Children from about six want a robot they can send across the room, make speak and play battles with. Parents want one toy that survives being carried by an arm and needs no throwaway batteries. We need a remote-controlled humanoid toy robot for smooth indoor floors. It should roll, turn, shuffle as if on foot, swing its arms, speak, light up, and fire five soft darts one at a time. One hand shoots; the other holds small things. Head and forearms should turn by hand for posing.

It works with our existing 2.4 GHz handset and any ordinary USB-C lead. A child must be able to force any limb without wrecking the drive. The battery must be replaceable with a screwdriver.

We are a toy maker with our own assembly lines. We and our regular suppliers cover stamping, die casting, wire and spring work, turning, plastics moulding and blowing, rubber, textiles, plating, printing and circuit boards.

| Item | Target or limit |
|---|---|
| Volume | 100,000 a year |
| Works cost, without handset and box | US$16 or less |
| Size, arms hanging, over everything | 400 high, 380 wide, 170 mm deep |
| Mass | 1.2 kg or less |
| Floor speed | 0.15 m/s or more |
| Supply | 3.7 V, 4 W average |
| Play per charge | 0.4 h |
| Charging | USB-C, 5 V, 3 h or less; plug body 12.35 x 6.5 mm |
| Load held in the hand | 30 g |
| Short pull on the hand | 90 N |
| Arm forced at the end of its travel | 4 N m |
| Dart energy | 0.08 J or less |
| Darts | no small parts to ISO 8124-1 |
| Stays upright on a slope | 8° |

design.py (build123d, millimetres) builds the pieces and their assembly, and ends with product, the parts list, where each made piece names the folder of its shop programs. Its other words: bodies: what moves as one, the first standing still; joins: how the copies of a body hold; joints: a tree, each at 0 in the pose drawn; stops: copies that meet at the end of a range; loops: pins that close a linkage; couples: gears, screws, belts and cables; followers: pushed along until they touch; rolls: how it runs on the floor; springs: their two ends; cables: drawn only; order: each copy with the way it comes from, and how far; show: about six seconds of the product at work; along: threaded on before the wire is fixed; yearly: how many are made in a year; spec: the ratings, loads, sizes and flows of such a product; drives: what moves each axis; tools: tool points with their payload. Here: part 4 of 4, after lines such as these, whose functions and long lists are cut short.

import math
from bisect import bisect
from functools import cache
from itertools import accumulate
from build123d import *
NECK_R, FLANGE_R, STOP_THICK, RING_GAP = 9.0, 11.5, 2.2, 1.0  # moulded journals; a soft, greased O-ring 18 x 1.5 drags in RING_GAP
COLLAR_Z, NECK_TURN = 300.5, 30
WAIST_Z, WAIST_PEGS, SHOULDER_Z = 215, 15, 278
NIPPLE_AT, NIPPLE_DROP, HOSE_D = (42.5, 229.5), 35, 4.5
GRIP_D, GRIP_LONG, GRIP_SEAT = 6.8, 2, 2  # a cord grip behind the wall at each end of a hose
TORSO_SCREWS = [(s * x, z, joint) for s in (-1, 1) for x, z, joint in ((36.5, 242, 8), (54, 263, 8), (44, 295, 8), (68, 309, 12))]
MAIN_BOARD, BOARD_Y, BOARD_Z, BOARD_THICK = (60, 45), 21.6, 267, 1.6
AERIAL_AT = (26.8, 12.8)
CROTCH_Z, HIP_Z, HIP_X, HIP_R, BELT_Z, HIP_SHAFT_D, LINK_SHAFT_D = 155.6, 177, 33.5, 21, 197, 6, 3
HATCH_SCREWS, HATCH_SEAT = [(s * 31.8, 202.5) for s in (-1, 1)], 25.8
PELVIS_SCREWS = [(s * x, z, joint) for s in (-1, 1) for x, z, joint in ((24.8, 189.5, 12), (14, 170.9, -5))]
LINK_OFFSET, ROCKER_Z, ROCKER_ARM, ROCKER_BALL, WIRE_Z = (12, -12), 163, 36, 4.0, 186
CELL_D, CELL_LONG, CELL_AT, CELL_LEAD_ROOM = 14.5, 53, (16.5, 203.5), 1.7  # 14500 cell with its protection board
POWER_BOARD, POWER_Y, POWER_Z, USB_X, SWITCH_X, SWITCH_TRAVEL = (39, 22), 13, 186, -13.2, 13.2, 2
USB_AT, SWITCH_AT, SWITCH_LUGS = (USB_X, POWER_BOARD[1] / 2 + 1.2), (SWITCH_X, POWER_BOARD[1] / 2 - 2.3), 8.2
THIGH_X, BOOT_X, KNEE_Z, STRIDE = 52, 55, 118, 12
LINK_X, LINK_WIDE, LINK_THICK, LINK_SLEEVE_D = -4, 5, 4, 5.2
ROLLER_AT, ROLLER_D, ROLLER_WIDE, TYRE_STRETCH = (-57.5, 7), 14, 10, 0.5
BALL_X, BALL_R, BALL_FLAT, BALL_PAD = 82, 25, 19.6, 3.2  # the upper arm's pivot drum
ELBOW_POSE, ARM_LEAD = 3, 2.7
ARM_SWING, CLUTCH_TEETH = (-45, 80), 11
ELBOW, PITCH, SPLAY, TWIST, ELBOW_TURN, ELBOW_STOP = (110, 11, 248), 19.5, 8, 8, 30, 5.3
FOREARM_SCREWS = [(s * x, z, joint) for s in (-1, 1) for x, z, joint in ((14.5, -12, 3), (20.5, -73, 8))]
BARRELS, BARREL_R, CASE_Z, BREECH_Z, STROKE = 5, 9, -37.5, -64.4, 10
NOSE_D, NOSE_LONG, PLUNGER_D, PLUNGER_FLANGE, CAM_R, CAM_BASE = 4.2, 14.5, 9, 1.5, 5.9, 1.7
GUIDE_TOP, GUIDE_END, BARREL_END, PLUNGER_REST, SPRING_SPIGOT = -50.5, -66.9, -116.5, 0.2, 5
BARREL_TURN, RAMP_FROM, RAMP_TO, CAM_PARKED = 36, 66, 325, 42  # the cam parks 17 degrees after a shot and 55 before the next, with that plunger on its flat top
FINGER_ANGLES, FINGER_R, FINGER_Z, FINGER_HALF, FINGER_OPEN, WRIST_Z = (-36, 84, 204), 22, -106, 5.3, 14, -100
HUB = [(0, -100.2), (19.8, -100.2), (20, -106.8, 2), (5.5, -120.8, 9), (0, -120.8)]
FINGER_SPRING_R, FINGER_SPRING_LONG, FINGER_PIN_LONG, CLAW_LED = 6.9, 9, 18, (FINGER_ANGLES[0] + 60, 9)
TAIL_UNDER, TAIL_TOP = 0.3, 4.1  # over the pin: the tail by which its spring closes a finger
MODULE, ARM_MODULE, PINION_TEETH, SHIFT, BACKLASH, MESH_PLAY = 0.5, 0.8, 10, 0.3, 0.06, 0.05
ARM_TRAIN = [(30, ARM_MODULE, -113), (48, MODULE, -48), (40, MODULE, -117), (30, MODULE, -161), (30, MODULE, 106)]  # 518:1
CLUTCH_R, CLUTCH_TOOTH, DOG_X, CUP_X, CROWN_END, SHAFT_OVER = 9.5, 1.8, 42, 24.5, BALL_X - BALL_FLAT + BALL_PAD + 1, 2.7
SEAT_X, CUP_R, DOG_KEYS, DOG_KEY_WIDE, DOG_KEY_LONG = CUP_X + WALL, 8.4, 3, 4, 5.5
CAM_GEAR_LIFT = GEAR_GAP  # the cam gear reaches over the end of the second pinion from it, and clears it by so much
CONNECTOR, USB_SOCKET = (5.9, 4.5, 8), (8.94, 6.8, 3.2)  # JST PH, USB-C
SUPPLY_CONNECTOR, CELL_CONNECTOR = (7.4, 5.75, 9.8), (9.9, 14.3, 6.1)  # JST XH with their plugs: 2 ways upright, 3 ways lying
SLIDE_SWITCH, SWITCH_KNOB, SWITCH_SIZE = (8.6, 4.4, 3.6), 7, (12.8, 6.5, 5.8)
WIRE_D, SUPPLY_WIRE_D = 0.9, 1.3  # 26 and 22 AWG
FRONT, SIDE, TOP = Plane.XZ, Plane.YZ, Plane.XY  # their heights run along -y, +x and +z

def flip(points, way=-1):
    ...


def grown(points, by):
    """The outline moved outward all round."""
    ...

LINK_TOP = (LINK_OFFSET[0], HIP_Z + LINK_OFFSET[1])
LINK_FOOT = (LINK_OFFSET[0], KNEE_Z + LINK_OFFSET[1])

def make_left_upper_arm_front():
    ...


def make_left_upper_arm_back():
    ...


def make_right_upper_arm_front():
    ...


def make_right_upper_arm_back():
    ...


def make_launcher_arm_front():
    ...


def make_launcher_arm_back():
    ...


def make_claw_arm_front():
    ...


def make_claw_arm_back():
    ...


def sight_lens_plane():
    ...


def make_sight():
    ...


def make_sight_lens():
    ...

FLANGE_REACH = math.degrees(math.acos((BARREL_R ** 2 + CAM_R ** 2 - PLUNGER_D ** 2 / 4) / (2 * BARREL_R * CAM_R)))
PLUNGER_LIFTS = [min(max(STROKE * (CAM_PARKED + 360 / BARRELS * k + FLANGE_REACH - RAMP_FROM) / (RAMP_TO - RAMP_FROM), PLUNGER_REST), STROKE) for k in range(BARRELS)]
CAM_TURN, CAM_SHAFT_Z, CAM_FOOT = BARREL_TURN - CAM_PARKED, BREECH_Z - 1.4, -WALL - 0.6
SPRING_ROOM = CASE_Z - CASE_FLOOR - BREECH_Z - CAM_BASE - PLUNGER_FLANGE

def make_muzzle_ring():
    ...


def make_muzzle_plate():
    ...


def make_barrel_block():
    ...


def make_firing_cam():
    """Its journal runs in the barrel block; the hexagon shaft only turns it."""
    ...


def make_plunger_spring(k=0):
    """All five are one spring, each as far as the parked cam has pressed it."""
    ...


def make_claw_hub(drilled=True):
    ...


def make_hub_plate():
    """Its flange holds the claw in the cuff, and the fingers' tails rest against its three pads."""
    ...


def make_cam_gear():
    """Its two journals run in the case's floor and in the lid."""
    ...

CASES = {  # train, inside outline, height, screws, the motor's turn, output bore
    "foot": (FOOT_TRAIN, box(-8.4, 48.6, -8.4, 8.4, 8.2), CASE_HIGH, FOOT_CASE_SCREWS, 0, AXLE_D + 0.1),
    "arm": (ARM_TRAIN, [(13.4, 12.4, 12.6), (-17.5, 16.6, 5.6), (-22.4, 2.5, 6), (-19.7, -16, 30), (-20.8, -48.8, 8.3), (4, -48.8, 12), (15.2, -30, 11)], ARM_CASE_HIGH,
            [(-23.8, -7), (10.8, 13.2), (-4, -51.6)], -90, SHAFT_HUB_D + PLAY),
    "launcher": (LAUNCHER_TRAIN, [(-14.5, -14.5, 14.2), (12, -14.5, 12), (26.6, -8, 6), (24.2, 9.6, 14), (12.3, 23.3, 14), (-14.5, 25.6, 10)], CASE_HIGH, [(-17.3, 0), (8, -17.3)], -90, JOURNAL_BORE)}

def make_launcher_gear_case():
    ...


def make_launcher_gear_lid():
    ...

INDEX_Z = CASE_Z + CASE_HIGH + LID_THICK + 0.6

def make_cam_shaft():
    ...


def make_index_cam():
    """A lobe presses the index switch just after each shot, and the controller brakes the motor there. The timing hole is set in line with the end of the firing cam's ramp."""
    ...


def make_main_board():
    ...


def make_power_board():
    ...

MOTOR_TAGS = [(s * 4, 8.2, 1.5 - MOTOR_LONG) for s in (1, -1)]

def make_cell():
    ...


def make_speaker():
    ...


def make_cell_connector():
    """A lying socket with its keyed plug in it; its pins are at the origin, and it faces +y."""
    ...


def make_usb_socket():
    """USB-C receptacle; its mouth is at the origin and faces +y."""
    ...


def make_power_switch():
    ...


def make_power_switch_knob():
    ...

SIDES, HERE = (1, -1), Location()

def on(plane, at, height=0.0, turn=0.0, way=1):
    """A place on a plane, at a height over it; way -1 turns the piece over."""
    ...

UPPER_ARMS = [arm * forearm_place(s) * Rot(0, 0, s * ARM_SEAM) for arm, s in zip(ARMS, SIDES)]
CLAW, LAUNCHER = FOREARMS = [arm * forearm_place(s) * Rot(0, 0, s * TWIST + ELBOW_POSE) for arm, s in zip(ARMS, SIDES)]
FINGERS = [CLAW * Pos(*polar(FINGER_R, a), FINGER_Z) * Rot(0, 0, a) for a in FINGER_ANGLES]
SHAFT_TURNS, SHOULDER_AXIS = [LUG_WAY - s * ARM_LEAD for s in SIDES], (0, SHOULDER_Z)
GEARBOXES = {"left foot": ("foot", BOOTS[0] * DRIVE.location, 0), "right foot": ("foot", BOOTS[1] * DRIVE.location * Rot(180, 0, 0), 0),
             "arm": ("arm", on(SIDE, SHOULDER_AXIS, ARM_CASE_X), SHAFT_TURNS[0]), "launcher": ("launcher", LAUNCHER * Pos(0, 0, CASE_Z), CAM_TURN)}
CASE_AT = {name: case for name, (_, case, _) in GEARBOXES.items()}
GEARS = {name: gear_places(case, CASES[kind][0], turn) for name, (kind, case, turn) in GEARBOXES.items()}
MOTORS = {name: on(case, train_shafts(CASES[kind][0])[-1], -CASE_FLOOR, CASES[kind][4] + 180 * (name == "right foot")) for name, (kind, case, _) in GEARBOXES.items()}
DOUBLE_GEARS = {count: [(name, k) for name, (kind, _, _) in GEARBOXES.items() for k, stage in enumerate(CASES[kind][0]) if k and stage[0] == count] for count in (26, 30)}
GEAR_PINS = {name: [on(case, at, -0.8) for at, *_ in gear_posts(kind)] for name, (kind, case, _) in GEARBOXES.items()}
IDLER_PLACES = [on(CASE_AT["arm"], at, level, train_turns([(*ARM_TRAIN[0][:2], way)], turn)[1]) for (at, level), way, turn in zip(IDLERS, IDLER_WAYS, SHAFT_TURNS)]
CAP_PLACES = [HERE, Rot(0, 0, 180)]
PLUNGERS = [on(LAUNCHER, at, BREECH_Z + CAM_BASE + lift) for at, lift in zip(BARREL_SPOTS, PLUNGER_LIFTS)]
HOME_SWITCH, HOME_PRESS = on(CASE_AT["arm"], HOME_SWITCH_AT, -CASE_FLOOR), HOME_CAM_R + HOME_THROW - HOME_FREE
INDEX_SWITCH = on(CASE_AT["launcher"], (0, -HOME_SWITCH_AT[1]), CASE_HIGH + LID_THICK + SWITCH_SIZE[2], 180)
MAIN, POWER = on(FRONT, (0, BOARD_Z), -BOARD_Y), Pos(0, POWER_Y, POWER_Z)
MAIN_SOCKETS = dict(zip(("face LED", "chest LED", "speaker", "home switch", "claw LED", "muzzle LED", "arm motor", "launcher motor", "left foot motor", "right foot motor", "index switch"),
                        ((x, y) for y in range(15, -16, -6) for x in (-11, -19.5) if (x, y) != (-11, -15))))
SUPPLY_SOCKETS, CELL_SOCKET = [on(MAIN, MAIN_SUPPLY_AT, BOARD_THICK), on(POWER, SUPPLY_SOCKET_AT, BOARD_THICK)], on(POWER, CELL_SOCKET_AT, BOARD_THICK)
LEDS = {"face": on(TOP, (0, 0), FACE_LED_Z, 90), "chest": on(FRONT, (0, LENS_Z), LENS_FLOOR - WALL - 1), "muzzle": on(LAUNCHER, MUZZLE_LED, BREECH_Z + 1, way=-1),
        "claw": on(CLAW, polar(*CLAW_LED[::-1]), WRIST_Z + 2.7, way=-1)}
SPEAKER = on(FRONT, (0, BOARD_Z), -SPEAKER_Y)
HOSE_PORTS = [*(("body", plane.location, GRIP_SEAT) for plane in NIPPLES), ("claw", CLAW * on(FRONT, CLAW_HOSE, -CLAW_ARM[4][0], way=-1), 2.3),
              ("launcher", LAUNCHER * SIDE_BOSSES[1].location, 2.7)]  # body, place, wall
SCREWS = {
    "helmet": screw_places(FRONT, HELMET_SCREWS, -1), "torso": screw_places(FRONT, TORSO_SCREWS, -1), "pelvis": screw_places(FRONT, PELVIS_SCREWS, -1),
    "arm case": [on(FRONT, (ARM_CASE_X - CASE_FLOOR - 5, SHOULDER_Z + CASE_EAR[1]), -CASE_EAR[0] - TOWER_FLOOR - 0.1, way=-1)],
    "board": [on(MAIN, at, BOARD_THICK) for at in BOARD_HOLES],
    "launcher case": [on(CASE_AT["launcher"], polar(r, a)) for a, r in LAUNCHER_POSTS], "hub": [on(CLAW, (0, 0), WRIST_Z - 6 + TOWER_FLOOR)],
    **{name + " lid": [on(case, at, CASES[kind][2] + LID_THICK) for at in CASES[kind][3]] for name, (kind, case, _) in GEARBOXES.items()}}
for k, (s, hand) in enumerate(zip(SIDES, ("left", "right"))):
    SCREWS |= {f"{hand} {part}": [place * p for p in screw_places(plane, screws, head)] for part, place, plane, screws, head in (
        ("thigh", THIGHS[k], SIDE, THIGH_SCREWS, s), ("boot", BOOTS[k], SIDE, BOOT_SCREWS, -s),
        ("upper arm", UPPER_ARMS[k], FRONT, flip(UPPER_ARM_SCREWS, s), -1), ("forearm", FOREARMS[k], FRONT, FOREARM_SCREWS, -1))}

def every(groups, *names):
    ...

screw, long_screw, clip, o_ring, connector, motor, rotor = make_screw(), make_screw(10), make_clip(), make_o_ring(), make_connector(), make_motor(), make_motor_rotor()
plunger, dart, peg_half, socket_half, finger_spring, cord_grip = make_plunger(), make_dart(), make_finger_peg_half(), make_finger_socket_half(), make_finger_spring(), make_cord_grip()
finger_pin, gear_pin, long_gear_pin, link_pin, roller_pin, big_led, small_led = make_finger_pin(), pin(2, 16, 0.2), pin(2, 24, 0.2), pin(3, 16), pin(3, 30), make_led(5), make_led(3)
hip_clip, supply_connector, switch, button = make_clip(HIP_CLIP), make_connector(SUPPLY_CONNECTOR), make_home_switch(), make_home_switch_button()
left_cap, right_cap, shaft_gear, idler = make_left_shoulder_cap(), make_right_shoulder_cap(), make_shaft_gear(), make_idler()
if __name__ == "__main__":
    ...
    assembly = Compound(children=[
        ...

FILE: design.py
        INDEX_SWITCH * Pos(0, 0.03 - HOME_PRESS, 0) * button,  # Index switch button-1
        *[place * left_cap for place in CAP_PLACES],  # Left shoulder cap
        *[place * right_cap for place in CAP_PLACES],  # Right shoulder cap
        UPPER_ARMS[0] * make_left_upper_arm_front(),  # Left upper arm front-1
        UPPER_ARMS[0] * make_left_upper_arm_back(),  # Left upper arm back-1
        UPPER_ARMS[1] * make_right_upper_arm_front(),  # Right upper arm front-1
        UPPER_ARMS[1] * make_right_upper_arm_back(),  # Right upper arm back-1
        *[place * Pos(0, 0, RING_GAP / 2) * o_ring for place in (*UPPER_ARMS, Pos(0, 0, COLLAR_Z))],  # Friction ring
        LAUNCHER * make_launcher_arm_front(),  # Launcher arm front-1
        LAUNCHER * make_launcher_arm_back(),  # Launcher arm back-1
        LAUNCHER * make_sight(),  # Sight-1
        LAUNCHER * sight_lens_plane().location * make_sight_lens(),  # Sight lens-1
        LAUNCHER * make_muzzle_ring(),  # Muzzle ring-1
        LAUNCHER * make_muzzle_plate(),  # Muzzle plate-1
        LAUNCHER * make_barrel_block(),  # Barrel block-1
        CASE_AT["launcher"] * make_launcher_gear_case(),  # Launcher gear case-1
        CASE_AT["launcher"] * make_launcher_gear_lid(),  # Launcher gear lid-1
        GEARS["launcher"][0] * Pos(0, 0, CAM_GEAR_LIFT) * make_cam_gear(),  # Cam gear-1
        on(LAUNCHER, (0, 0), CAM_SHAFT_Z, CAM_TURN) * make_cam_shaft(),  # Cam shaft-1
        on(LAUNCHER, (0, 0), INDEX_Z, CAM_TURN) * make_index_cam(),  # Index cam-1
        on(LAUNCHER, (0, 0), BREECH_Z, CAM_TURN) * make_firing_cam(),  # Firing cam-1
        *[place * plunger for place in PLUNGERS],  # Plunger
        PLUNGERS[0] * Pos(0, 0, PLUNGER_FLANGE) * make_plunger_spring(0),  # Plunger spring A-1
        PLUNGERS[1] * Pos(0, 0, PLUNGER_FLANGE) * make_plunger_spring(1),  # Plunger spring B-1
        PLUNGERS[2] * Pos(0, 0, PLUNGER_FLANGE) * make_plunger_spring(2),  # Plunger spring C-1
        PLUNGERS[3] * Pos(0, 0, PLUNGER_FLANGE) * make_plunger_spring(3),  # Plunger spring D-1
        PLUNGERS[4] * Pos(0, 0, PLUNGER_FLANGE) * make_plunger_spring(4),  # Plunger spring E-1
        *[place * Pos(0, 0, -NOSE_LONG) * dart for place in PLUNGERS],  # Dart
        CLAW * make_claw_arm_front(),  # Claw arm front-1
        CLAW * make_claw_arm_back(),  # Claw arm back-1
        CLAW * make_claw_hub(),  # Claw hub-1
        CLAW * make_hub_plate(),  # Hub plate-1
        *[place * peg_half for place in FINGERS],  # Finger peg half
        *[place * socket_half for place in FINGERS],  # Finger socket half
        *[place * on(FRONT, (0, 0), -FINGER_PIN_LONG / 2) * finger_pin for place in FINGERS],  # Finger pin
        *[place * Pos(FINGER_SPRING_R - FINGER_R, 0, TAIL_UNDER - FINGER_SPRING_LONG) * finger_spring for place in FINGERS],  # Finger spring
        MAIN * make_main_board(),  # Main board-1
        POWER * make_power_board(),  # Power board-1
        *[on(MAIN, at, BOARD_THICK) * connector for at in MAIN_SOCKETS.values()],  # Connector
        *[place * supply_connector for place in SUPPLY_SOCKETS],  # Supply connector
        CELL_SOCKET * make_cell_connector(),  # Cell connector-1

        on(POWER, USB_AT, BOARD_THICK) * make_usb_socket(),  # Charging socket-1
        on(POWER, SWITCH_AT, BOARD_THICK) * make_power_switch(),  # Power switch-1
        on(POWER, SWITCH_AT, BOARD_THICK) * Pos(SWITCH_TRAVEL / 2, 0, 0) * make_power_switch_knob(),  # Power switch knob-1
        on(SIDE, CELL_AT, -CELL_LONG / 2) * make_cell(),  # Cell-1
        SPEAKER * make_speaker(),  # Speaker-1
        *[place * Pos(0, 0, -wall) * cord_grip for _, place, wall in HOSE_PORTS],  # Cord grip
        *[LEDS[name] * big_led for name in ("face", "chest")],  # Large LED
        *[LEDS[name] * small_led for name in ("muzzle", "claw")],  # Small LED
        *[on(FRONT, at, -HATCH_SEAT, way=-1) * long_screw for at in HATCH_SCREWS],  # Hatch screw
        *[place * screw for place in every(SCREWS)],  # Screw
    ])

# ---------------------------------------------------------------- the product: pieces
HANDS = ("left", "right")
WHITE, BLUE, GREY, BLACK, GLASSY = "#f3f1ee plastic", "#1450c8 plastic", "#8f939c plastic", "#1b1b22 plastic", "#0a55dc clear plastic"
MADE = [  # material, finish, pieces
    ("ABS", WHITE, ["Torso front", "Torso back", "Helmet front", "Helmet back", "Pelvis front", "Pelvis back", "Launcher arm front", "Launcher arm back", "Claw arm front", "Claw arm back",
                    "Muzzle plate", "Hub plate", *(f"{hand} {half}" for hand in ("Left", "Right") for half in ("thigh inner", "thigh outer", "boot inner", "boot outer"))]),
    ("ABS", BLUE, ["Chest panel", "Yoke", "Belt front", "Belt back", "Left thigh pad", "Right thigh pad", "Knee disc", "Ankle disc", "Sight", "Barrel block"]),
    ("ABS", GREY, ["Left shoulder cap", "Right shoulder cap", "Finger peg half", "Finger socket half"]),
    ("ABS", BLACK, [*(f"{hand} upper arm {half}" for hand in ("Left", "Right") for half in ("front", "back")), *(f"{drive} gear {half}" for drive in ("Arm", "Launcher") for half in ("case", "lid"))]),
    ("acetal (POM)", BLACK, ["Foot gear case", "Foot gear lid"]),
    ("ABS", "chrome", ["Band trim", "Ear ring"]),
    ("PC", GLASSY, ["Sight lens", "Muzzle ring"]), ("PC", "#10308f plastic", ["Chest lens", "Helmet band", "Ear disc", "Claw hub"]),
    ("PC", "#14141e plastic", ["Visor"]),  # this and the dark blue PC are tinted, not opaque: the LEDs shine through them
    ("acetal (POM)", "#eeeadc plastic", ["Motor pinion", "Gear 26", "Gear 30", "Gear 40", "Gear 48", "Axle gear", "Shaft gear", "Idler", "Cam gear", "Wheel", "Roller", "Rocker", "Levelling link", "Clutch dog", "Clutch crown",
                                         "Clutch cup", "Home cam", "Index cam", "Firing cam", "Plunger"]),
    ("TPE", "black rubber", ["Tyre"]), ("TPE", "#10308f plastic", ["Dart"]),
    ("free-cutting steel 11SMnPb30", "steel", ["Left arm shaft", "Right arm shaft", "Cam shaft"]), ("cold-heading steel C10C", "steel", ["Axle", "Hip shaft", "Finger pin"]),
    ("spring steel", "steel", ["Link shaft", "Clutch spring", "Finger spring", *(f"Plunger spring {letter}" for letter in "ABCDE")]),  # A to E are one part at five fitted lengths
    ("FR4", "green", ["Main board", "Power board"])]
MOTOR_NAME, SLIDE_NAME, MICRO_NAME = "brushed DC motor, 130 size, 3.7 V 2.2 W, suppressed, knurled shaft", "slide switch SK-12D07, right angle, 7 mm knob, 0.3 A", "micro switch 12.8 x 5.8, 1 A"
BOUGHT = {
    "Screw": {"bought": "TAPPING 2.6x8"}, "Hatch screw": {"bought": "TAPPING 2.6x10"}, "Clip": {"bought": "DIN6799 3.2"}, "Hip clip": {"bought": "DIN6799 5"}, "Friction ring": {"bought": "ORING 18x1.5"},
    "Gear pin": {"bought": "ISO2338 2x16"}, "Long gear pin": {"bought": "ISO2338 2x24"},
    "Link pin": {"bought": "ISO2338 3x16"}, "Roller pin": {"bought": "ISO2338 3x30"}, "Large LED": {"bought": "LED 5"}, "Small LED": {"bought": "LED 3"},
    "Motor": {"bought": MOTOR_NAME, "finish": "zinc steel", "material": "steel", "grams": 16}, "Motor rotor": {"bought": MOTOR_NAME, "finish": "steel", "material": "steel", "grams": 0.7},
    "Cell": {"bought": "14500 lithium-ion cell 3.7 V 500 mAh 8 C, with 4 A protection circuit, 10k thermistor and leads", "finish": "#2f6fd0 plastic", "grams": 19},
    "Cord grip": {"bought": "cord grip, a ring crimped on 4.5 mm cable", "finish": "black plastic", "material": "PA6", "grams": 0.05},
    "Speaker": {"bought": "speaker 28 mm, 8 ohm 0.5 W", "finish": "black plastic", "grams": 5},
    "Connector": {"bought": "JST PH 2-way socket with its plug, 2 A", "finish": "white plastic", "material": "PA6", "grams": 0.3},
    "Supply connector": {"bought": "JST XH 2-way socket with its plug, 3 A", "finish": "white plastic", "material": "PA6", "grams": 0.5},
    "Cell connector": {"bought": "JST XH 3-way side-entry socket with its plug, 3 A", "finish": "white plastic", "material": "PA6", "grams": 0.8},
    "Charging socket": {"bought": "USB-C receptacle, 6 pins, 5 V", "finish": "steel", "grams": 0.6},
    "Power switch": {"bought": SLIDE_NAME, "finish": "steel", "grams": 0.5}, "Power switch knob": {"bought": SLIDE_NAME, "finish": "black plastic", "grams": 0.1},
    **{f"{use} switch{part}": {"bought": MICRO_NAME, "finish": finish, "grams": grams} for use in ("Home", "Index") for part, finish, grams in (("", "black plastic", 0.6), (" button", "red plastic", 0.05))}}


def copies(piece, *numbers):
    return [f"{piece}-{n}" for n in numbers]


def one(*pieces, n=1):
    return [f"{piece}-{n}" for piece in pieces]


def numbered(piece, groups, order=None):
    """The copies of each group, for a piece whose copies are numbered through the groups."""
    ends = dict(zip(order or groups, accumulate(len(groups[name]) for name in order or groups)))
    return {name: copies(piece, *range(end - len(groups[name]) + 1, end + 1)) for name, end in ends.items()}


def point(place, *local):
    return [round(v, 3) for v in (place * Pos(*local or (0, 0, 0))).position]


def heading(place, *local):
    return [round(v, 6) for v in (place * Pos(*local)).position - place.position]


SCREW_COPIES, MOTOR_NUMBER = numbered("Screw", SCREWS), {name: k + 1 for k, name in enumerate(GEARBOXES)}
PIN_COPIES = numbered("Gear pin", GEAR_PINS, ("left foot", "right foot", "launcher")) | numbered("Long gear pin", GEAR_PINS, ("arm",))
GEAR_COPIES = {("left foot", 0): "Axle gear-1", ("right foot", 0): "Axle gear-2", ("arm", 0): "Shaft gear-1", ("arm", 1): "Gear 48-1", ("arm", 2): "Gear 40-1", ("launcher", 0): "Cam gear-1",
               **{key: f"Gear {count}-{n + 1}" for count, keys in DOUBLE_GEARS.items() for n, key in enumerate(keys)},
               **{(name, len(GEARS[name]) - 1): f"Motor pinion-{n}" for name, n in MOTOR_NUMBER.items()}}
CASE_COPIES = {name: one(f"{kind.title()} gear case", f"{kind.title()} gear lid", n=1 + (name == "right foot")) for name, (kind, _, _) in GEARBOXES.items()}
PLUNGER_SPRINGS, ONE_TO_FIVE, ONE_TO_THREE = one(*(f"Plunger spring {letter}" for letter in "ABCDE")), range(1, BARRELS + 1), range(1, len(FINGERS) + 1)

# ---------------------------------------------------------------- the product: what moves, and how
X, Y, Z = [1, 0, 0], [0, 1, 0], [0, 0, 1]
MINUS_X, MINUS_Y, MINUS_Z = [-1, 0, 0], [0, -1, 0], [0, 0, -1]
MOTOR_TORQUE, MOTOR_PEAK, MOTOR_RPM, MESH_EFFICIENCY, CLUTCH_TORQUE, DART_FLIGHT = 0.0012, 0.0017, 9000, 0.9, 0.42, 100  # the peak is that at the bridges' current limit
MOTOR_AMPS = 0.8
bodies, joints, joins, couples, loops, stops, followers, springs, drives = {"body": []}, [], [], [], [], [], [], [], []


def joint(name, kind, parent, body, pieces, at, axis, **more):
    bodies.setdefault(body, []).extend(pieces)
    joints.append({"name": name, "type": kind, "on": parent, "moves": body, "at": list(at), "axis": axis, **more})


def stop(name, between):
    stops.extend({"joint": name, "at": end, "between": between} for end in next(j for j in joints if j["name"] == name)["range"])


def spring(copy, fixed, moving, place, long):
    springs.append({"copy": copy, "from": [fixed, point(place)], "to": [moving, point(place, 0, 0, long)]})


def join(how, first, others):
    joins.extend([other, first, how] for other in others)


def gear_train(name, parent, output, sense=1, limit=math.inf):
    """The gears and the motor that drive the joint output; sense: how its axis lies to theirs."""
    train, n, driver = CASES[GEARBOXES[name][0]][0], MOTOR_NUMBER[name], output
    bodies[parent] += [*CASE_COPIES[name], f"Motor-{n}", *PIN_COPIES[name], *SCREW_COPIES[name + " lid"]]
    for k, (stage, place) in enumerate(zip(train, GEARS[name][1:]), 1):
        shaft = f"{name} gear {k}" if k < len(train) else f"{name} rotor"
        joint(shaft, "hinge", parent, shaft, [GEAR_COPIES[name, k]] + [f"Motor rotor-{n}"] * (k == len(train)), point(place), heading(place, 0, 0, sense))
        couples.append({"follows": shaft, "drive": driver, "ratio": -stage[0] / PINION_TEETH, "between": [GEAR_COPIES[name, k], GEAR_COPIES[name, k - 1]]})
        driver = shaft
    ratio = math.prod(stage[0] / PINION_TEETH for stage in train)
    gain = ratio * MESH_EFFICIENCY ** len(train)
    drives.append({"joint": output, "by": one("Motor", "Motor rotor", n=n), "rated": round(MOTOR_TORQUE * gain, 3), "peak": round(min(MOTOR_PEAK * gain, limit), 3), "speed": round(6 * MOTOR_RPM / ratio)})
    join("press", f"Motor rotor-{n}", [f"Motor pinion-{n}"])


joint("neck", "hinge", "body", "head", [*one("Helmet front", "Helmet back", "Visor", "Helmet band", "Band trim"), *copies("Ear ring", 1, 2), *copies("Ear disc", 1, 2), *SCREW_COPIES["helmet"]],
      (0, 0, COLLAR_Z), Z, range=[-NECK_TURN, NECK_TURN], holds_by=["Friction ring-3", "Helmet back-1"])
stop("neck", one("Helmet back", "Torso back"))
joint("rocker", "hinge", "body", "rocker", one("Rocker"), (0, 0, ROCKER_Z), Z)
SHAFT_PARTS = [[f"{hand.title()} arm shaft-1", *one("Shaft gear", "Clutch cup", "Clutch spring", n=n), *copies("Clip", n, n + 2)] for n, hand in enumerate(HANDS, 1)]
# One motor swings both arms: it turns the left shaft, and that turns the right one the other way through the two idlers.
DRIVEN_SWING = [math.ceil(ARM_SWING[0] - ARM_LEAD), math.floor(-ARM_SWING[0] - ARM_LEAD)]
joint("shoulders", "hinge", "body", "left shaft", SHAFT_PARTS[0], (CUP_X, *SHOULDER_AXIS), MINUS_X, range=DRIVEN_SWING)
gear_train("arm", "body", "shoulders", -1, 2 * CLUTCH_TORQUE)
for n, place in enumerate(IDLER_PLACES, 1):
    joint(f"idler {n}", "hinge", "body", f"idler {n}", one("Idler", n=n), point(place), MINUS_X)
joint("right shoulder", "hinge", "body", "right shaft", SHAFT_PARTS[1] + one("Home cam"), (-CUP_X, *SHOULDER_AXIS), MINUS_X, range=[-end for end in DRIVEN_SWING[::-1]])
couples += [{"follows": "idler 1", "drive": "shoulders", "ratio": -ARM_TRAIN[0][0] / PINION_TEETH, "between": one("Idler", "Shaft gear")},
            {"follows": "idler 2", "drive": "idler 1", "ratio": -1, "between": copies("Idler", 2, 1)},
            {"follows": "right shoulder", "drive": "idler 2", "ratio": -PINION_TEETH / ARM_TRAIN[0][0], "between": one("Shaft gear", "Idler", n=2)}]
joint("home switch", "slide", "body", "home switch button", one("Home switch button"), point(HOME_SWITCH), Z, range=[-0.1, HOME_PRESS - 0.03])
followers.append({"joint": "home switch", "between": one("Home switch button", "Home cam"), "toward": 1})
joint("power switch", "slide", "body", "power switch knob", one("Power switch knob"), point(POWER, *SWITCH_AT, 3), X, range=[-SWITCH_TRAVEL, 0], holds_by=one("Power switch knob", "Power switch"))
stop("power switch", one("Power switch knob", "Power switch"))

for n, (s, hand) in enumerate(zip(SIDES, HANDS), 1):
    Hand, x, pair, foot = hand.title(), s * THIGH_X, (2 * n - 1, 2 * n), CASE_AT[hand + " foot"]
    forearm, shells = ("claw", "launcher")[n - 1], ("Claw arm", "Launcher arm")[n - 1]
    joint(f"{hand} hip", "hinge", "body", f"{hand} thigh", [*one(f"{Hand} thigh inner", f"{Hand} thigh outer", f"{Hand} thigh pad"), *SCREW_COPIES[f"{hand} thigh"]], (x, 0, HIP_Z), MINUS_X,
          range=[-STRIDE, STRIDE], holds_by="load")  # the wheels swing the legs through the floor, and their gear trains hold them
    stop(f"{hand} hip", [f"{Hand} thigh inner-1", f"Levelling link-{n}"])
    joint(f"{hand} knee", "hinge", f"{hand} thigh", f"{hand} boot", [*one(f"{Hand} boot inner", f"{Hand} boot outer"), *one("Link pin", "Roller pin", "Knee disc", "Ankle disc", n=n), *SCREW_COPIES[f"{hand} boot"]],
          (x, 0, KNEE_Z), MINUS_X, range=[-STRIDE, STRIDE])
    joint(f"{hand} link", "hinge", "body", f"{hand} link", one("Levelling link", n=n), (x + s * LINK_X, *LINK_TOP), MINUS_X)
    loops += [{"between": [f"{hand} link", f"{hand} boot"], "at": [x + s * LINK_X, *LINK_FOOT], "axis": X},
              {"type": "slot", "between": [f"{hand} thigh", "rocker"], "at": [s * ROCKER_ARM, 0, ROCKER_Z], "axis": X, "along": [s * (HIP_Z - ROCKER_Z) / ROCKER_ARM, 0, 1]}]
    joint(f"{hand} wheels", "hinge", f"{hand} boot", f"{hand} wheels", [*one("Axle", "Axle gear", n=n), *copies("Wheel", *pair), *copies("Tyre", *pair)], point(foot), X)
    gear_train(f"{hand} foot", f"{hand} boot", f"{hand} wheels", -s)
    joint(f"{hand} rollers", "hinge", f"{hand} boot", f"{hand} rollers", copies("Roller", *pair), (s * BOOT_X, *ROLLER_AT), X)
    join("press", f"Axle-{n}", [f"Axle gear-{n}", *copies("Wheel", *pair)])
    joins += [[f"Tyre-{k}", f"Wheel-{k}", "press"] for k in pair]
    join("glue", f"{Hand} boot outer-1", one("Knee disc", "Ankle disc", n=n))
    join("snap", f"{Hand} thigh outer-1", one(f"{Hand} thigh pad"))

    joint(f"{hand} clutch", "hinge", f"{hand} shaft", f"{hand} arm", [*one(f"{Hand} upper arm front", f"{Hand} upper arm back"), *one("Clutch crown", "Friction ring", n=n), *SCREW_COPIES[f"{hand} upper arm"]],
          (s * BALL_X, *SHOULDER_AXIS), MINUS_X, range=[round(end - s * ARM_LEAD, 1) for end in ARM_SWING], holds_by=one("Clutch dog", "Clutch crown", n=n))
    stops += [{"joint": f"{hand} clutch", "at": end, "between": one(f"{Hand} upper arm {shell}", f"Torso {shell}")} for end, shell in zip(joints[-1]["range"], ("front", "back"))]
    joint(f"{hand} dog", "slide", f"{hand} shaft", f"{hand} dog", one("Clutch dog", n=n), (s * DOG_X, *SHOULDER_AXIS), [s, 0, 0], range=[-CLUTCH_TOOTH - 0.1, 0])
    followers.append({"joint": f"{hand} dog", "between": one("Clutch dog", "Clutch crown", n=n), "toward": 1})
    spring(f"Clutch spring-{n}", f"{hand} shaft", f"{hand} dog", on(SIDE, SHOULDER_AXIS, s * SEAT_X, way=s), DOG_X - SEAT_X)
    join("glue", ("Torso front-1", "Torso back-1")[n - 1], one("Left shoulder cap", "Right shoulder cap", n=n))
    joint(f"{hand} elbow", "hinge", f"{hand} arm", forearm, [*one(f"{shells} front", f"{shells} back"), *SCREW_COPIES[f"{hand} forearm"]], point(FOREARMS[n - 1]), heading(FOREARMS[n - 1], *Z),
          range=[-ELBOW_TURN - ELBOW_POSE, ELBOW_TURN - ELBOW_POSE], holds_by=[f"Friction ring-{n}", f"{shells} back-1"])
    stop(f"{hand} elbow", one(f"{shells} back", f"{Hand} upper arm back"))

bodies["launcher"] += [*one("Sight", "Sight lens", "Muzzle ring", "Muzzle plate", "Barrel block", "Small LED", "Index switch"), "Cord grip-4", *PLUNGER_SPRINGS, *SCREW_COPIES["launcher case"]]
joint("firing cam", "hinge", "launcher", "firing cam", one("Firing cam", "Cam shaft", "Cam gear", "Index cam"), point(LAUNCHER), heading(LAUNCHER, *MINUS_Z))
joint("index switch", "slide", "launcher", "index switch button", one("Index switch button"), point(INDEX_SWITCH), heading(INDEX_SWITCH, *Y), range=[-0.1, HOME_PRESS - 0.03])
followers.append({"joint": "index switch", "between": one("Index switch button", "Index cam"), "toward": 1})
join("press", "Cam shaft-1", one("Index cam"))
gear_train("launcher", "launcher", "firing cam", -1)
for n, place, lift in zip(ONE_TO_FIVE, PLUNGERS, PLUNGER_LIFTS):
    joint(f"plunger {n}", "slide", "launcher", f"plunger {n}", one("Plunger", n=n), point(place), heading(place, *Z), range=[round(PLUNGER_REST - lift, 2), round(STROKE - lift, 2)])
    stops.append({"joint": f"plunger {n}", "at": joints[-1]["range"][0], "between": [f"Plunger-{n}", "Barrel block-1"]})
    followers.append({"joint": f"plunger {n}", "between": [f"Plunger-{n}", "Firing cam-1"], "toward": -1})
    spring(PLUNGER_SPRINGS[n - 1], f"plunger {n}", "launcher", place * Pos(0, 0, PLUNGER_FLANGE), SPRING_ROOM - lift)
    joint(f"dart {n}", "slide", f"plunger {n}", f"dart {n}", one("Dart", n=n), point(place, 0, 0, -NOSE_LONG), heading(place, *MINUS_Z), range=[0, DART_FLIGHT], loose=True, holds_by=one("Dart", "Plunger", n=n))
    # The spring's 29 mJ bring plunger and dart to about 5 m/s, and the dart flies on with under 0.02 J; the slide is the start of its flight
bodies["claw"] += [*one("Claw hub", "Hub plate"), "Small LED-2", "Cord grip-3", *copies("Finger pin", *ONE_TO_THREE), *copies("Finger spring", *ONE_TO_THREE), *SCREW_COPIES["hub"]]
for n, place in zip(ONE_TO_THREE, FINGERS):
    joint(f"finger {n}", "hinge", "claw", f"finger {n}", one("Finger peg half", "Finger socket half", n=n), point(place), heading(place, *MINUS_Y), range=[0, FINGER_OPEN])
    stops += [{"joint": f"finger {n}", "at": end, "between": [f"Finger peg half-{n}", other]} for end, other in ((0, "Hub plate-1"), (FINGER_OPEN, "Claw hub-1"))]
    spring(f"Finger spring-{n}", "claw", f"finger {n}", place * Pos(FINGER_SPRING_R - FINGER_R, 0, TAIL_UNDER - FINGER_SPRING_LONG), FINGER_SPRING_LONG)
    join("glue", f"Finger peg half-{n}", [f"Finger socket half-{n}"])
join("press", "Claw hub-1", copies("Finger pin", *ONE_TO_THREE))
for base, trims in {"Helmet front-1": one("Visor"), "Helmet back-1": one("Helmet band") + copies("Ear ring", 1, 2), "Helmet band-1": one("Band trim"), "Ear ring-1": one("Ear disc"),
                    "Ear ring-2": ["Ear disc-2"], "Torso front-1": [*one("Chest panel", "Chest lens"), "Large LED-2"], "Torso back-1": one("Speaker", "Large LED", "Yoke"), "Pelvis front-1": one("Belt front"),
                    "Launcher arm front-1": one("Sight", "Muzzle ring"), "Sight-1": one("Sight lens"), "Muzzle ring-1": one("Muzzle plate"),
                    "Barrel block-1": one("Small LED"), "Hub plate-1": ["Small LED-2"], "Claw arm front-1": one("Hub plate"), "Arm gear case-1": one("Home switch"),
                    "Launcher gear lid-1": one("Index switch")}.items():
    join("glue", base, trims)
MAIN_CONNECTORS, POWER_CONNECTORS = copies("Connector", *range(1, len(MAIN_SOCKETS) + 1)) + ["Supply connector-1"], ["Supply connector-2", "Cell connector-1"]
join("solder", "Main board-1", MAIN_CONNECTORS)
join("solder", "Power board-1", POWER_CONNECTORS + one("Charging socket", "Power switch"))

def cable(d, finish, stations):
    """Stations are (body, point); the cable runs smoothly through them."""
    at = [Vector(p) for _, p in stations]
    ways = [sum(((b - a).normalized() for a, b in zip(near, near[1:])), Vector()).normalized() for near in (at[max(k - 1, 0):k + 2] for k in range(len(at)))]
    return {"d": d, "finish": finish, "through": [[body, [round(v, 2) for v in p], [round(v, 3) for v in way]] for (body, _), p, way in zip(stations, at, ways)]}


def run(body, *points, place=HERE):
    return [(body, point(place, *p)) for p in points]


def terminals(body, place, spread, *local):
    """The two terminals of a part, which lie along its own x."""
    return [run(body, (s * spread, *local), place=place) for s in SIDES]


def plug_ends(place, top, pitch):
    return [run("body", (s * pitch / 2, 0, top), (s * pitch / 2, 0, top + 2), place=place) for s in SIDES]


def plug(name):
    return plug_ends(on(MAIN, MAIN_SOCKETS[name], BOARD_THICK), CONNECTOR[2], 2)


def spare(z, inside=0):
    """A loop of 40 mm or more at that height in the right of the chest, by which a lead reaches its socket while the torso is open."""
    return run("body", *((x, y, z) for x, y, _ in grown([(-13, -2), (-12.5, -14), (-19, -23), (-29, -22), (-34.5, -13), (-33, -3)], -inside)))


def leads(start, way, end, d=WIRE_D):
    """A red and a black wire, side by side."""
    return [cable(d, f"{colour} plastic", [*a, *((body, Vector(p) + Vector(1, 1, 1) * (0.37 * d * s)) for body, p in way), *b[::-1]]) for colour, s, a, b in zip(("red", "black"), SIDES, start, end)]


def cell_lead(k, colour):
    """Plus, minus and thermistor: from the cell's end, under the cell, to the plug behind the hatch."""
    way = [(26.5, 11.5, 203.5), (28, 11.3, 203.5), (30.4, 8.5, 202.3), (28.5, 6, 198.5), (21, 8.5, 196), (14, 15, 194)]
    mouth = run("body", *((2.5 * k + x, CELL_CONNECTOR[1] - 2.3 + y, 3 + z) for x, y, z in ((9.5, 0.5, 2.5), (4.5, 3.2, 1.5), (0.5, 2.2, 0), (0, 0, 0))), place=CELL_SOCKET)
    return cable(SUPPLY_WIRE_D, f"{colour} plastic", run("body", *((x, y, z - 1.4 * k) if x > 25 else (x, y - 1.4 * k, z) for x, y, z in way)) + mouth)


def motor_tags(name, body):
    return terminals(body, MOTORS[name], *MOTOR_TAGS[0][:1], 8.9, MOTOR_TAGS[0][2])


def led_legs(name, body):
    return terminals(body, LEDS[name], 1.27, 0, -4)


def hose_end(port):
    body, place, wall = HOSE_PORTS[port]
    return run(body, (0, 0, -wall - GRIP_LONG - 1.5), (0, 0, 3), place=place)


WAIST_WAY = run("body", (-14, 3, 236), (-WAIST_PEGS, 0, 222), (-WAIST_PEGS, 0, 211))
LEFT_HOSE = [*hose_end(0), *run("body", (57, 12, 211), (75, 40, 187)), *run("claw", (92, 56, 163), (107, 62, 154), (116, 52, 163), (117, 38, 178)), *hose_end(2)[::-1]]
RIGHT_HOSE = [*hose_end(1), *run("body", (-56, 7, 212), (-70, 19, 192), (-82, 30, 169)),
              *run("launcher", (-103, 38, 149), (-138, 38, 144), (-163, 26, 157), (-176, 11, 181), (-171, 5, 203)), *hose_end(3)[::-1]]


def leg_way(s, hand):
    pelvis = [(-11, -2, 199), (8, -2, 195.5), (22, -1, 196)] if s > 0 else [(-19, 0, 200)]
    return [*WAIST_WAY, *run("body", *pelvis, *flip([(27.6, 0, 194.8), (30.2, 0, 190.5), (30.8, 0, 187.6), (32.8, 0, WIRE_Z)], s)), *run(f"{hand} thigh", *flip([(37, 0, WIRE_Z), (45, -5, 183), (53, -15, 168), (54, -17, 148), (55, -9, 122)], s)),
            *run(f"{hand} boot", *flip([(57, -6, 104), (63, -4, 78), (77, -3, 52)], s))]


def hose_leads(name, hose, inside_torso, inside_arm, end):
    """The hoses are the cables' sheaths: the cores come out at both ends."""
    return leads(plug(name), inside_torso, [hose[:1]] * 2) + leads([hose[-1:]] * 2, inside_arm, end)


cables = [
    cable(HOSE_D, "black rubber", LEFT_HOSE), cable(HOSE_D, "black rubber", RIGHT_HOSE),
    cable(WIRE_D, "white plastic", run("body", *((*AERIAL_AT, h) for h in (BOARD_THICK, 4.5)), (27, 7, 8), (27, -13, 8.5), place=MAIN)),  # the aerial, a quarter wave long
    *leads(plug("face LED"), run("body", (-9, 8, 288), (-7.5, 4.5, 294), (-4.5, 0.5, 298.2), (-2.3, 0, 299.6)), led_legs("face", "body")),
    *leads(plug("chest LED"), run("body", (-17.5, 7.5, 275), (-16, 3, 270)) + spare(268.8, 2.5) + run("body", (-25, -2, 267), (-19, -8, 265), (-8, -20, 263.5)), led_legs("chest", "body")),
    *leads(plug("speaker"), run("body", (-14.5, 7.3, 280), (-15.2, 8.5, 288), (-15, 15, 292.5), (-14, 22.5, 291.5), (-11, 24, 284)), terminals("body", SPEAKER * Rot(0, 0, 35), 2, 9.5, 2.8)),
    *leads(plug("home switch"), run("body", (-17, 5, 270)) + spare(266.6, 2.5) + run("body", (-24, 1, 263.5), (-11, 0, 259)), terminals("body", HOME_SWITCH, 5, -2.5, -SWITCH_SIZE[2] / 2)),
    *leads(plug("arm motor"), spare(263.7) + run("body", (-28, 2, 258), (-24, 0, 250)), motor_tags("arm", "body")),
    *(wire for s, hand, z, inside in zip(SIDES, HANDS, (264.4, 259.3), (2.5, 0))
      for wire in leads(plug(f"{hand} foot motor"), spare(z, inside) + run("body", (-26, 4, z - 5), (-17, 5, 245)) + leg_way(s, hand), motor_tags(f"{hand} foot", f"{hand} boot"))),
    *leads(plug_ends(SUPPLY_SOCKETS[0], SUPPLY_CONNECTOR[2], 2.5), run("body", (-13, 4, 255)) + spare(259.6, 2.5) + run("body", (-26, 4, 252), (-18, 6, 243)) + WAIST_WAY + run("body", (-13, 4, 204)),
           plug_ends(SUPPLY_SOCKETS[1], SUPPLY_CONNECTOR[2], 2.5), SUPPLY_WIRE_D),
    *(cell_lead(k, colour) for k, colour in ((1, "red"), (0, "black"), (-1, "white"))),
    *hose_leads("claw LED", LEFT_HOSE, spare(268.1) + run("body", (-25, 4, 262), (-13, 5, 250), (-9, 3, 234), (-2, 10, 222.3), (14, 12, 221.8), (27.5, 6, 228), (31.5, 1.5, 234.5)),
                run("claw", (2, 19, -60), (6, 8, -80), place=CLAW), led_legs("claw", "claw")),
    *hose_leads("muzzle LED", RIGHT_HOSE, spare(265.9) + run("body", (-30, 3, 259), (-28.5, 3, 249), (-30, 1.5, 239)),
                run("launcher", (-28, 6, -48), (-22, 18, -50), (-8, 21, -53), place=LAUNCHER), led_legs("muzzle", "launcher")),
    *hose_leads("launcher motor", RIGHT_HOSE, spare(261.5) + run("body", (-29.5, 2, 256), (-27.5, 1, 247), (-29.5, -0.5, 238.5)),
                run("launcher", (-28, 7, -49), (-20, 20, -52), (0, 25, -53), (20, 19, -55), (28.5, 8, -59), place=LAUNCHER), motor_tags("launcher", "launcher")),
    *hose_leads("index switch", RIGHT_HOSE, run("body", (-17, 4, 256)) + spare(262.2, 2.5) + run("body", (-29, 3, 252), (-29, 2.5, 239)),
                run("launcher", (-27, 3, -44), (-24.5, 7, -34), (-21, 12, -23), (-15, 18, -18.6), (-7, 22, -18.6), place=LAUNCHER), terminals("launcher", INDEX_SWITCH, 5, -2.5, -SWITCH_SIZE[2] / 2))]


# ---------------------------------------------------------------- the product: order of assembly
def put(names, way=None, travel=40, **more):
    return {"put": [names] if isinstance(names, str) else list(names), **({"from": way, "travel": travel} if way else {}), **more}


def group(name, *steps):
    return {"group": name, "steps": list(steps)}


def motor_steps(name):
    return [put(CASE_COPIES[name][0]), put(one("Motor", "Motor rotor", n=MOTOR_NUMBER[name]), heading(CASE_AT[name], *MINUS_Z)), put(GEAR_COPIES[name, len(GEARS[name]) - 1], heading(CASE_AT[name], *Z))]


def gear_steps(name, *output, lid_travel=40):
    """From the motor's pinion up to the output, then the lid."""
    up = heading(CASE_AT[name], *Z)
    return [put(PIN_COPIES[name], up), *(put(GEAR_COPIES[name, k], up) for k in range(len(GEARS[name]) - 2, 0, -1)), *output, put(CASE_COPIES[name][1], up, lid_travel), put(SCREW_COPIES[name + " lid"], up, 15)]


def leg_steps(n, s, hand):
    Hand, out, back, foot = hand.title(), [s, 0, 0], [-s, 0, 0], f"{hand} foot"
    return [group(f"{hand} axle", put(f"Axle-{n}"), put(f"Axle gear-{n}", back)),
            *(group(f"wheel {k}", put(f"Wheel-{k}"), put(f"Tyre-{k}", way, 12)) for k, way in ((2 * n - 1, out), (2 * n, back))),
            group(foot, *motor_steps(foot), *gear_steps(foot, put(f"@{hand} axle", back)), put(f"@wheel {2 * n - 1}", out), put(f"@wheel {2 * n}", back)),
            group(f"{hand} leg", put(f"{Hand} boot outer-1"), put(f"@{foot}", back, 70), put(one("Roller pin", "Link pin", n=n), back), *(put(f"Roller-{k}", back) for k in (2 * n - 1, 2 * n)[::s]),
                  put(f"{Hand} thigh outer-1", back, 50), put(f"Levelling link-{n}", back), put(f"{Hand} thigh inner-1", back), put(SCREW_COPIES[f"{hand} thigh"], out, 50),
                  put(f"{Hand} boot inner-1", back, 50), put(SCREW_COPIES[f"{hand} boot"], back, 60), put(one("Knee disc", "Ankle disc", n=n), out, 10))]


def arm_steps(n, hand, shells, inside, back):
    Hand, rear = hand.title(), heading(FOREARMS[n - 1], *Y)
    return [group(f"{hand} upper arm", put(f"{Hand} upper arm front-1"), put(f"{Hand} upper arm back-1", heading(UPPER_ARMS[n - 1], *Y), 25),
                  put(SCREW_COPIES[f"{hand} upper arm"], heading(UPPER_ARMS[n - 1], *Y), 30), put(f"Friction ring-{n}", heading(UPPER_ARMS[n - 1], *MINUS_Z), 10)),
            group(f"{hand} arm", put(f"{shells} front-1"), *inside, put(f"@{hand} upper arm", rear, 50), put(back, rear, 50), put(SCREW_COPIES[f"{hand} forearm"], rear, 50))]

BREECH, MUZZLE, WRIST = heading(LAUNCHER, *Z), heading(LAUNCHER, *MINUS_Z), heading(CLAW, *Z)
order = [
    *leg_steps(1, 1, "left"), *leg_steps(2, -1, "right"),
    group("power board", put("Power board-1"), put(POWER_CONNECTORS + one("Charging socket"), Z, 10), put(one("Power switch", "Power switch knob"), Z, 10)),
    group("main board", put("Main board-1"), put(MAIN_CONNECTORS, MINUS_Y, 10)),
    group("launcher motor", *motor_steps("launcher")),
    # The gear case goes on open, and its gears go in after it, in sight.
    group("gun", put("Barrel block-1"), put("Small LED-1", BREECH), put("Firing cam-1", BREECH, 50), put(copies("Plunger", *ONE_TO_FIVE), BREECH, 50), put(PLUNGER_SPRINGS, BREECH),
          put("@launcher motor", BREECH, 50), put(SCREW_COPIES["launcher case"], BREECH, 30), put("Cam shaft-1", BREECH, 50), *gear_steps("launcher", put("Cam gear-1", BREECH)),
          put("Index cam-1", BREECH, 10), put(one("Index switch", "Index switch button"), BREECH, 10)),
    *(group(f"ear {n}", put(f"Ear ring-{n}"), put(f"Ear disc-{n}", [s, 0, 0], 10)) for n, s in enumerate(SIDES, 1)),
    *arm_steps(2, "right", "Launcher arm", [put("Sight-1", heading(LAUNCHER, *MINUS_Y), 20), put("Sight lens-1", heading(LAUNCHER * sight_lens_plane().location, *Z), 10),
                                            put(["@gun", "Muzzle ring-1"], heading(LAUNCHER, *Y), 70), put("Cord grip-4", heading(LAUNCHER, *Y), 20)], "Launcher arm back-1"),
    *(group(f"finger {n}", put(f"Finger peg half-{n}"), put(f"Finger socket half-{n}", heading(place, *Y), 10)) for n, place in zip(ONE_TO_THREE, FINGERS)),
    group("hand", put("Claw hub-1"), put(copies("Finger spring", *ONE_TO_THREE), WRIST, 20),
          *(step for n, place in zip(ONE_TO_THREE, FINGERS) for step in (put(f"@finger {n}", path=[heading(place, 0, 0, 2), heading(place, 30, 0, 0)]), put(f"Finger pin-{n}", heading(place, *MINUS_Y), 25))),
          put("Hub plate-1", WRIST, 15), put(SCREW_COPIES["hub"], WRIST, 25), put("Small LED-2", WRIST, 15)),
    # The left hose goes through its shell from outside, LED first, and then takes its grip.
    group("claw hose", put("Claw arm back-1"), put("Cord grip-3", heading(CLAW, *MINUS_Y), 10)),
    *arm_steps(1, "left", "Claw arm", [put("@hand", heading(CLAW, *Y), 70)], "@claw hose"),
    *(group(f"{hand} shaft", put(f"{hand.title()} arm shaft-1"), put(f"Clip-{n + 2}", Z, 10), put(f"Shaft gear-{n}", [s, 0, 0], 80)) for n, (s, hand) in enumerate(zip(SIDES, HANDS), 1)),
    group("arm gears", *motor_steps("arm"), put("@right shaft", X, 100), *gear_steps("arm", put("Idler-2", X), put("Idler-1", X), put("@left shaft", X), lid_travel=60)),
    group("arms", put("@arm gears"), put(one("Home switch", "Home switch button"), MINUS_X), put("Home cam-1", MINUS_X, 70),
          *(put(copy, [s, 0, 0], 60) for n, s in enumerate(SIDES, 1) for copy in one("Clutch cup", "Clutch spring", "Clutch dog", "Clutch crown", n=n)), put(copies("Clip", 1, 2), Z, 10),
          put("@left arm", X, 30), put("@right arm", MINUS_X, 30)),
    group("chest", put("Torso front-1"), put("Large LED-2", Y, 50), put("Chest lens-1", MINUS_Y, 20), put("Chest panel-1", MINUS_Y), put(one("Left shoulder cap", "Right shoulder cap"), MINUS_Y)),
    group("back", put("Torso back-1"), put(one("Speaker", "Large LED"), MINUS_Y, 50), put("@main board", MINUS_Y, 50), put(SCREW_COPIES["board"], MINUS_Y, 50),
          put(one("Left shoulder cap", "Right shoulder cap", n=2), Y)),
    group("face", put("Helmet front-1"), put("Visor-1", Y)), group("band", put("Helmet band-1"), put("Band trim-1", MINUS_Y, 10)),
    group("nape", put("Helmet back-1"), put("@ear 1", X, 15), put("@ear 2", MINUS_X, 15), put("@band", Z)),
    # The legs are hung while the pelvis is open: their plugged leads are laid in its side notches and up a waist peg, with the supply lead, before its front goes on.
    put("Pelvis back-1"), put("@power board", MINUS_Y, 50), put(one("Rocker", "Hip shaft"), MINUS_Y, 30), put("Link shaft-1", X, 110),
    put("@left leg", X, 50), put("@right leg", MINUS_X, 50), put(copies("Hip clip", 1, 2), Z, 10), put("Left thigh pad-1", X, 25), put("Right thigh pad-1", MINUS_X, 25),
    put("Pelvis front-1", MINUS_Y, 70), put(SCREW_COPIES["pelvis"], Y, 50), put("Belt front-1", MINUS_Y),
    # The main board is plugged up while the back is held 60 mm off; the leads' spare loops then fold into the chest.
    put("@chest", MINUS_Y, 50), put("@arms", Y, 150), put(SCREW_COPIES["arm case"], Y, 60), put(copies("Cord grip", 1, 2), Y, 20), put("@back", Y, 60), put(SCREW_COPIES["torso"], Y, 60),
    put("Friction ring-3", Z, 15), put("@nape", Y, 50), put("@face", MINUS_Y), put(SCREW_COPIES["helmet"], Y), put("Yoke-1", Y),
    put("Cell-1", Y), put("Belt back-1", Y), put(copies("Hatch screw", 1, 2), Y), put("Muzzle plate-1", MUZZLE, 10), put(copies("Dart", *ONE_TO_FIVE), MUZZLE, 60)]

product = {
    "name": "Remote-controlled toy robot", "yearly": 100000,
    "pieces": {name: {"folder": name.lower().replace(" ", "_"), "material": material, "finish": finish} for material, finish, names in MADE for name in names} | BOUGHT,
    "bodies": bodies, "joins": joins, "joints": joints, "stops": stops, "loops": loops, "couples": couples, "followers": followers, "springs": springs, "drives": drives,
    "rolls": {"along": MINUS_Y, "wheels": [[f"{hand} {name}", f"{piece}-{2 * n}"] for n, hand in enumerate(HANDS, 1) for name, piece in (("wheels", "Tyre"), ("rollers", "Roller"))]},
    "tools": [{"on": "Claw hub-1", "at": point(CLAW, 0, 0, FINGER_Z - 50), "payload_kg": 0.03}],
    # Rails. 5 V, 0.25 A: USB-C socket to the charger on the power board, which reads the cell's thermistor and lights the charge LED. 3.7 V, 3 A: the protected cell, through its 22 AWG
    # lead, a 10 A MOSFET and the 22 AWG supply lead to the main board, on XH plugs that fit no other socket. The slide switch is the stop: it carries only that MOSFET's gate current, and cuts
    # every drive. The charger works only while it is off. 3.0 V, 0.1 A: the regulator on the main board, for the controller and the 2.4 GHz radio.
    # The four motors (0.6 A at rated load): a bridge of four MOSFETs each, which brakes and, with the gates of each leg tied, cannot short the rail. The controller reads each bridge's shunt,
    # chops a starting or stalled motor to 0.8 A (1.4 W in its winding), stops one that stays at the limit for a second, and runs three at most: 2.7 A with sound and lamps.
    # The foot leads run through the waist, hips and knees, the launcher's through the right hose. Leads are tacked with hot melt beside their tags; the blobs are not drawn
    # Face, chest, muzzle and claw LEDs: one MOSFET for all and a resistor each, the last two through the hoses. Speaker: a MOSFET on a PWM output.
    # Home switch, and the launcher's index switch through the right hose: an input of the controller each.
    "cables": cables, "order": order,
    "show": [{"light": True, "seconds": 0.3}, {"move": {"roll": 60, "left hip": STRIDE, "shoulders": -40, "neck": 25}, "seconds": 0.7},
             {"move": {"roll": 150, "left hip": -STRIDE, "shoulders": 40, "neck": -25}, "seconds": 1},
             {"move": {"left elbow": 25, **{f"finger {n}": FINGER_OPEN for n in ONE_TO_THREE}}, "seconds": 0.5},
             {"move": {"roll": 210, "left hip": 0, "neck": 0, "shoulders": -40, "left elbow": 0, **{f"finger {n}": 0 for n in ONE_TO_THREE}}, "seconds": 1.1},
             {"move": {"right clutch": round(360 / CLUTCH_TEETH, 1)}, "seconds": 0.5},
             *({"move": move, "seconds": 0.18, "steady": True} for shot in ONE_TO_FIVE for move in (
                 {"firing cam": round(shot * 360 / BARRELS - CAM_PARKED + FLANGE_REACH) + 2}, {"firing cam": shot * 360 / BARRELS, f"dart {BARRELS + 1 - shot}": DART_FLIGHT}))],
    "spec": {"size": [316, 125, 360], "grams": 1000, "volts": 3.7, "watts": 4, "run_hours": 0.4,
             "loads": [{"on": "Claw hub-1", "newtons": 90, "way": heading(CLAW, *MINUS_Z), "at": point(CLAW, 0, 0, HUB[-1][1])}, {"joint": "left clutch", "newton_metres": 4}]}}
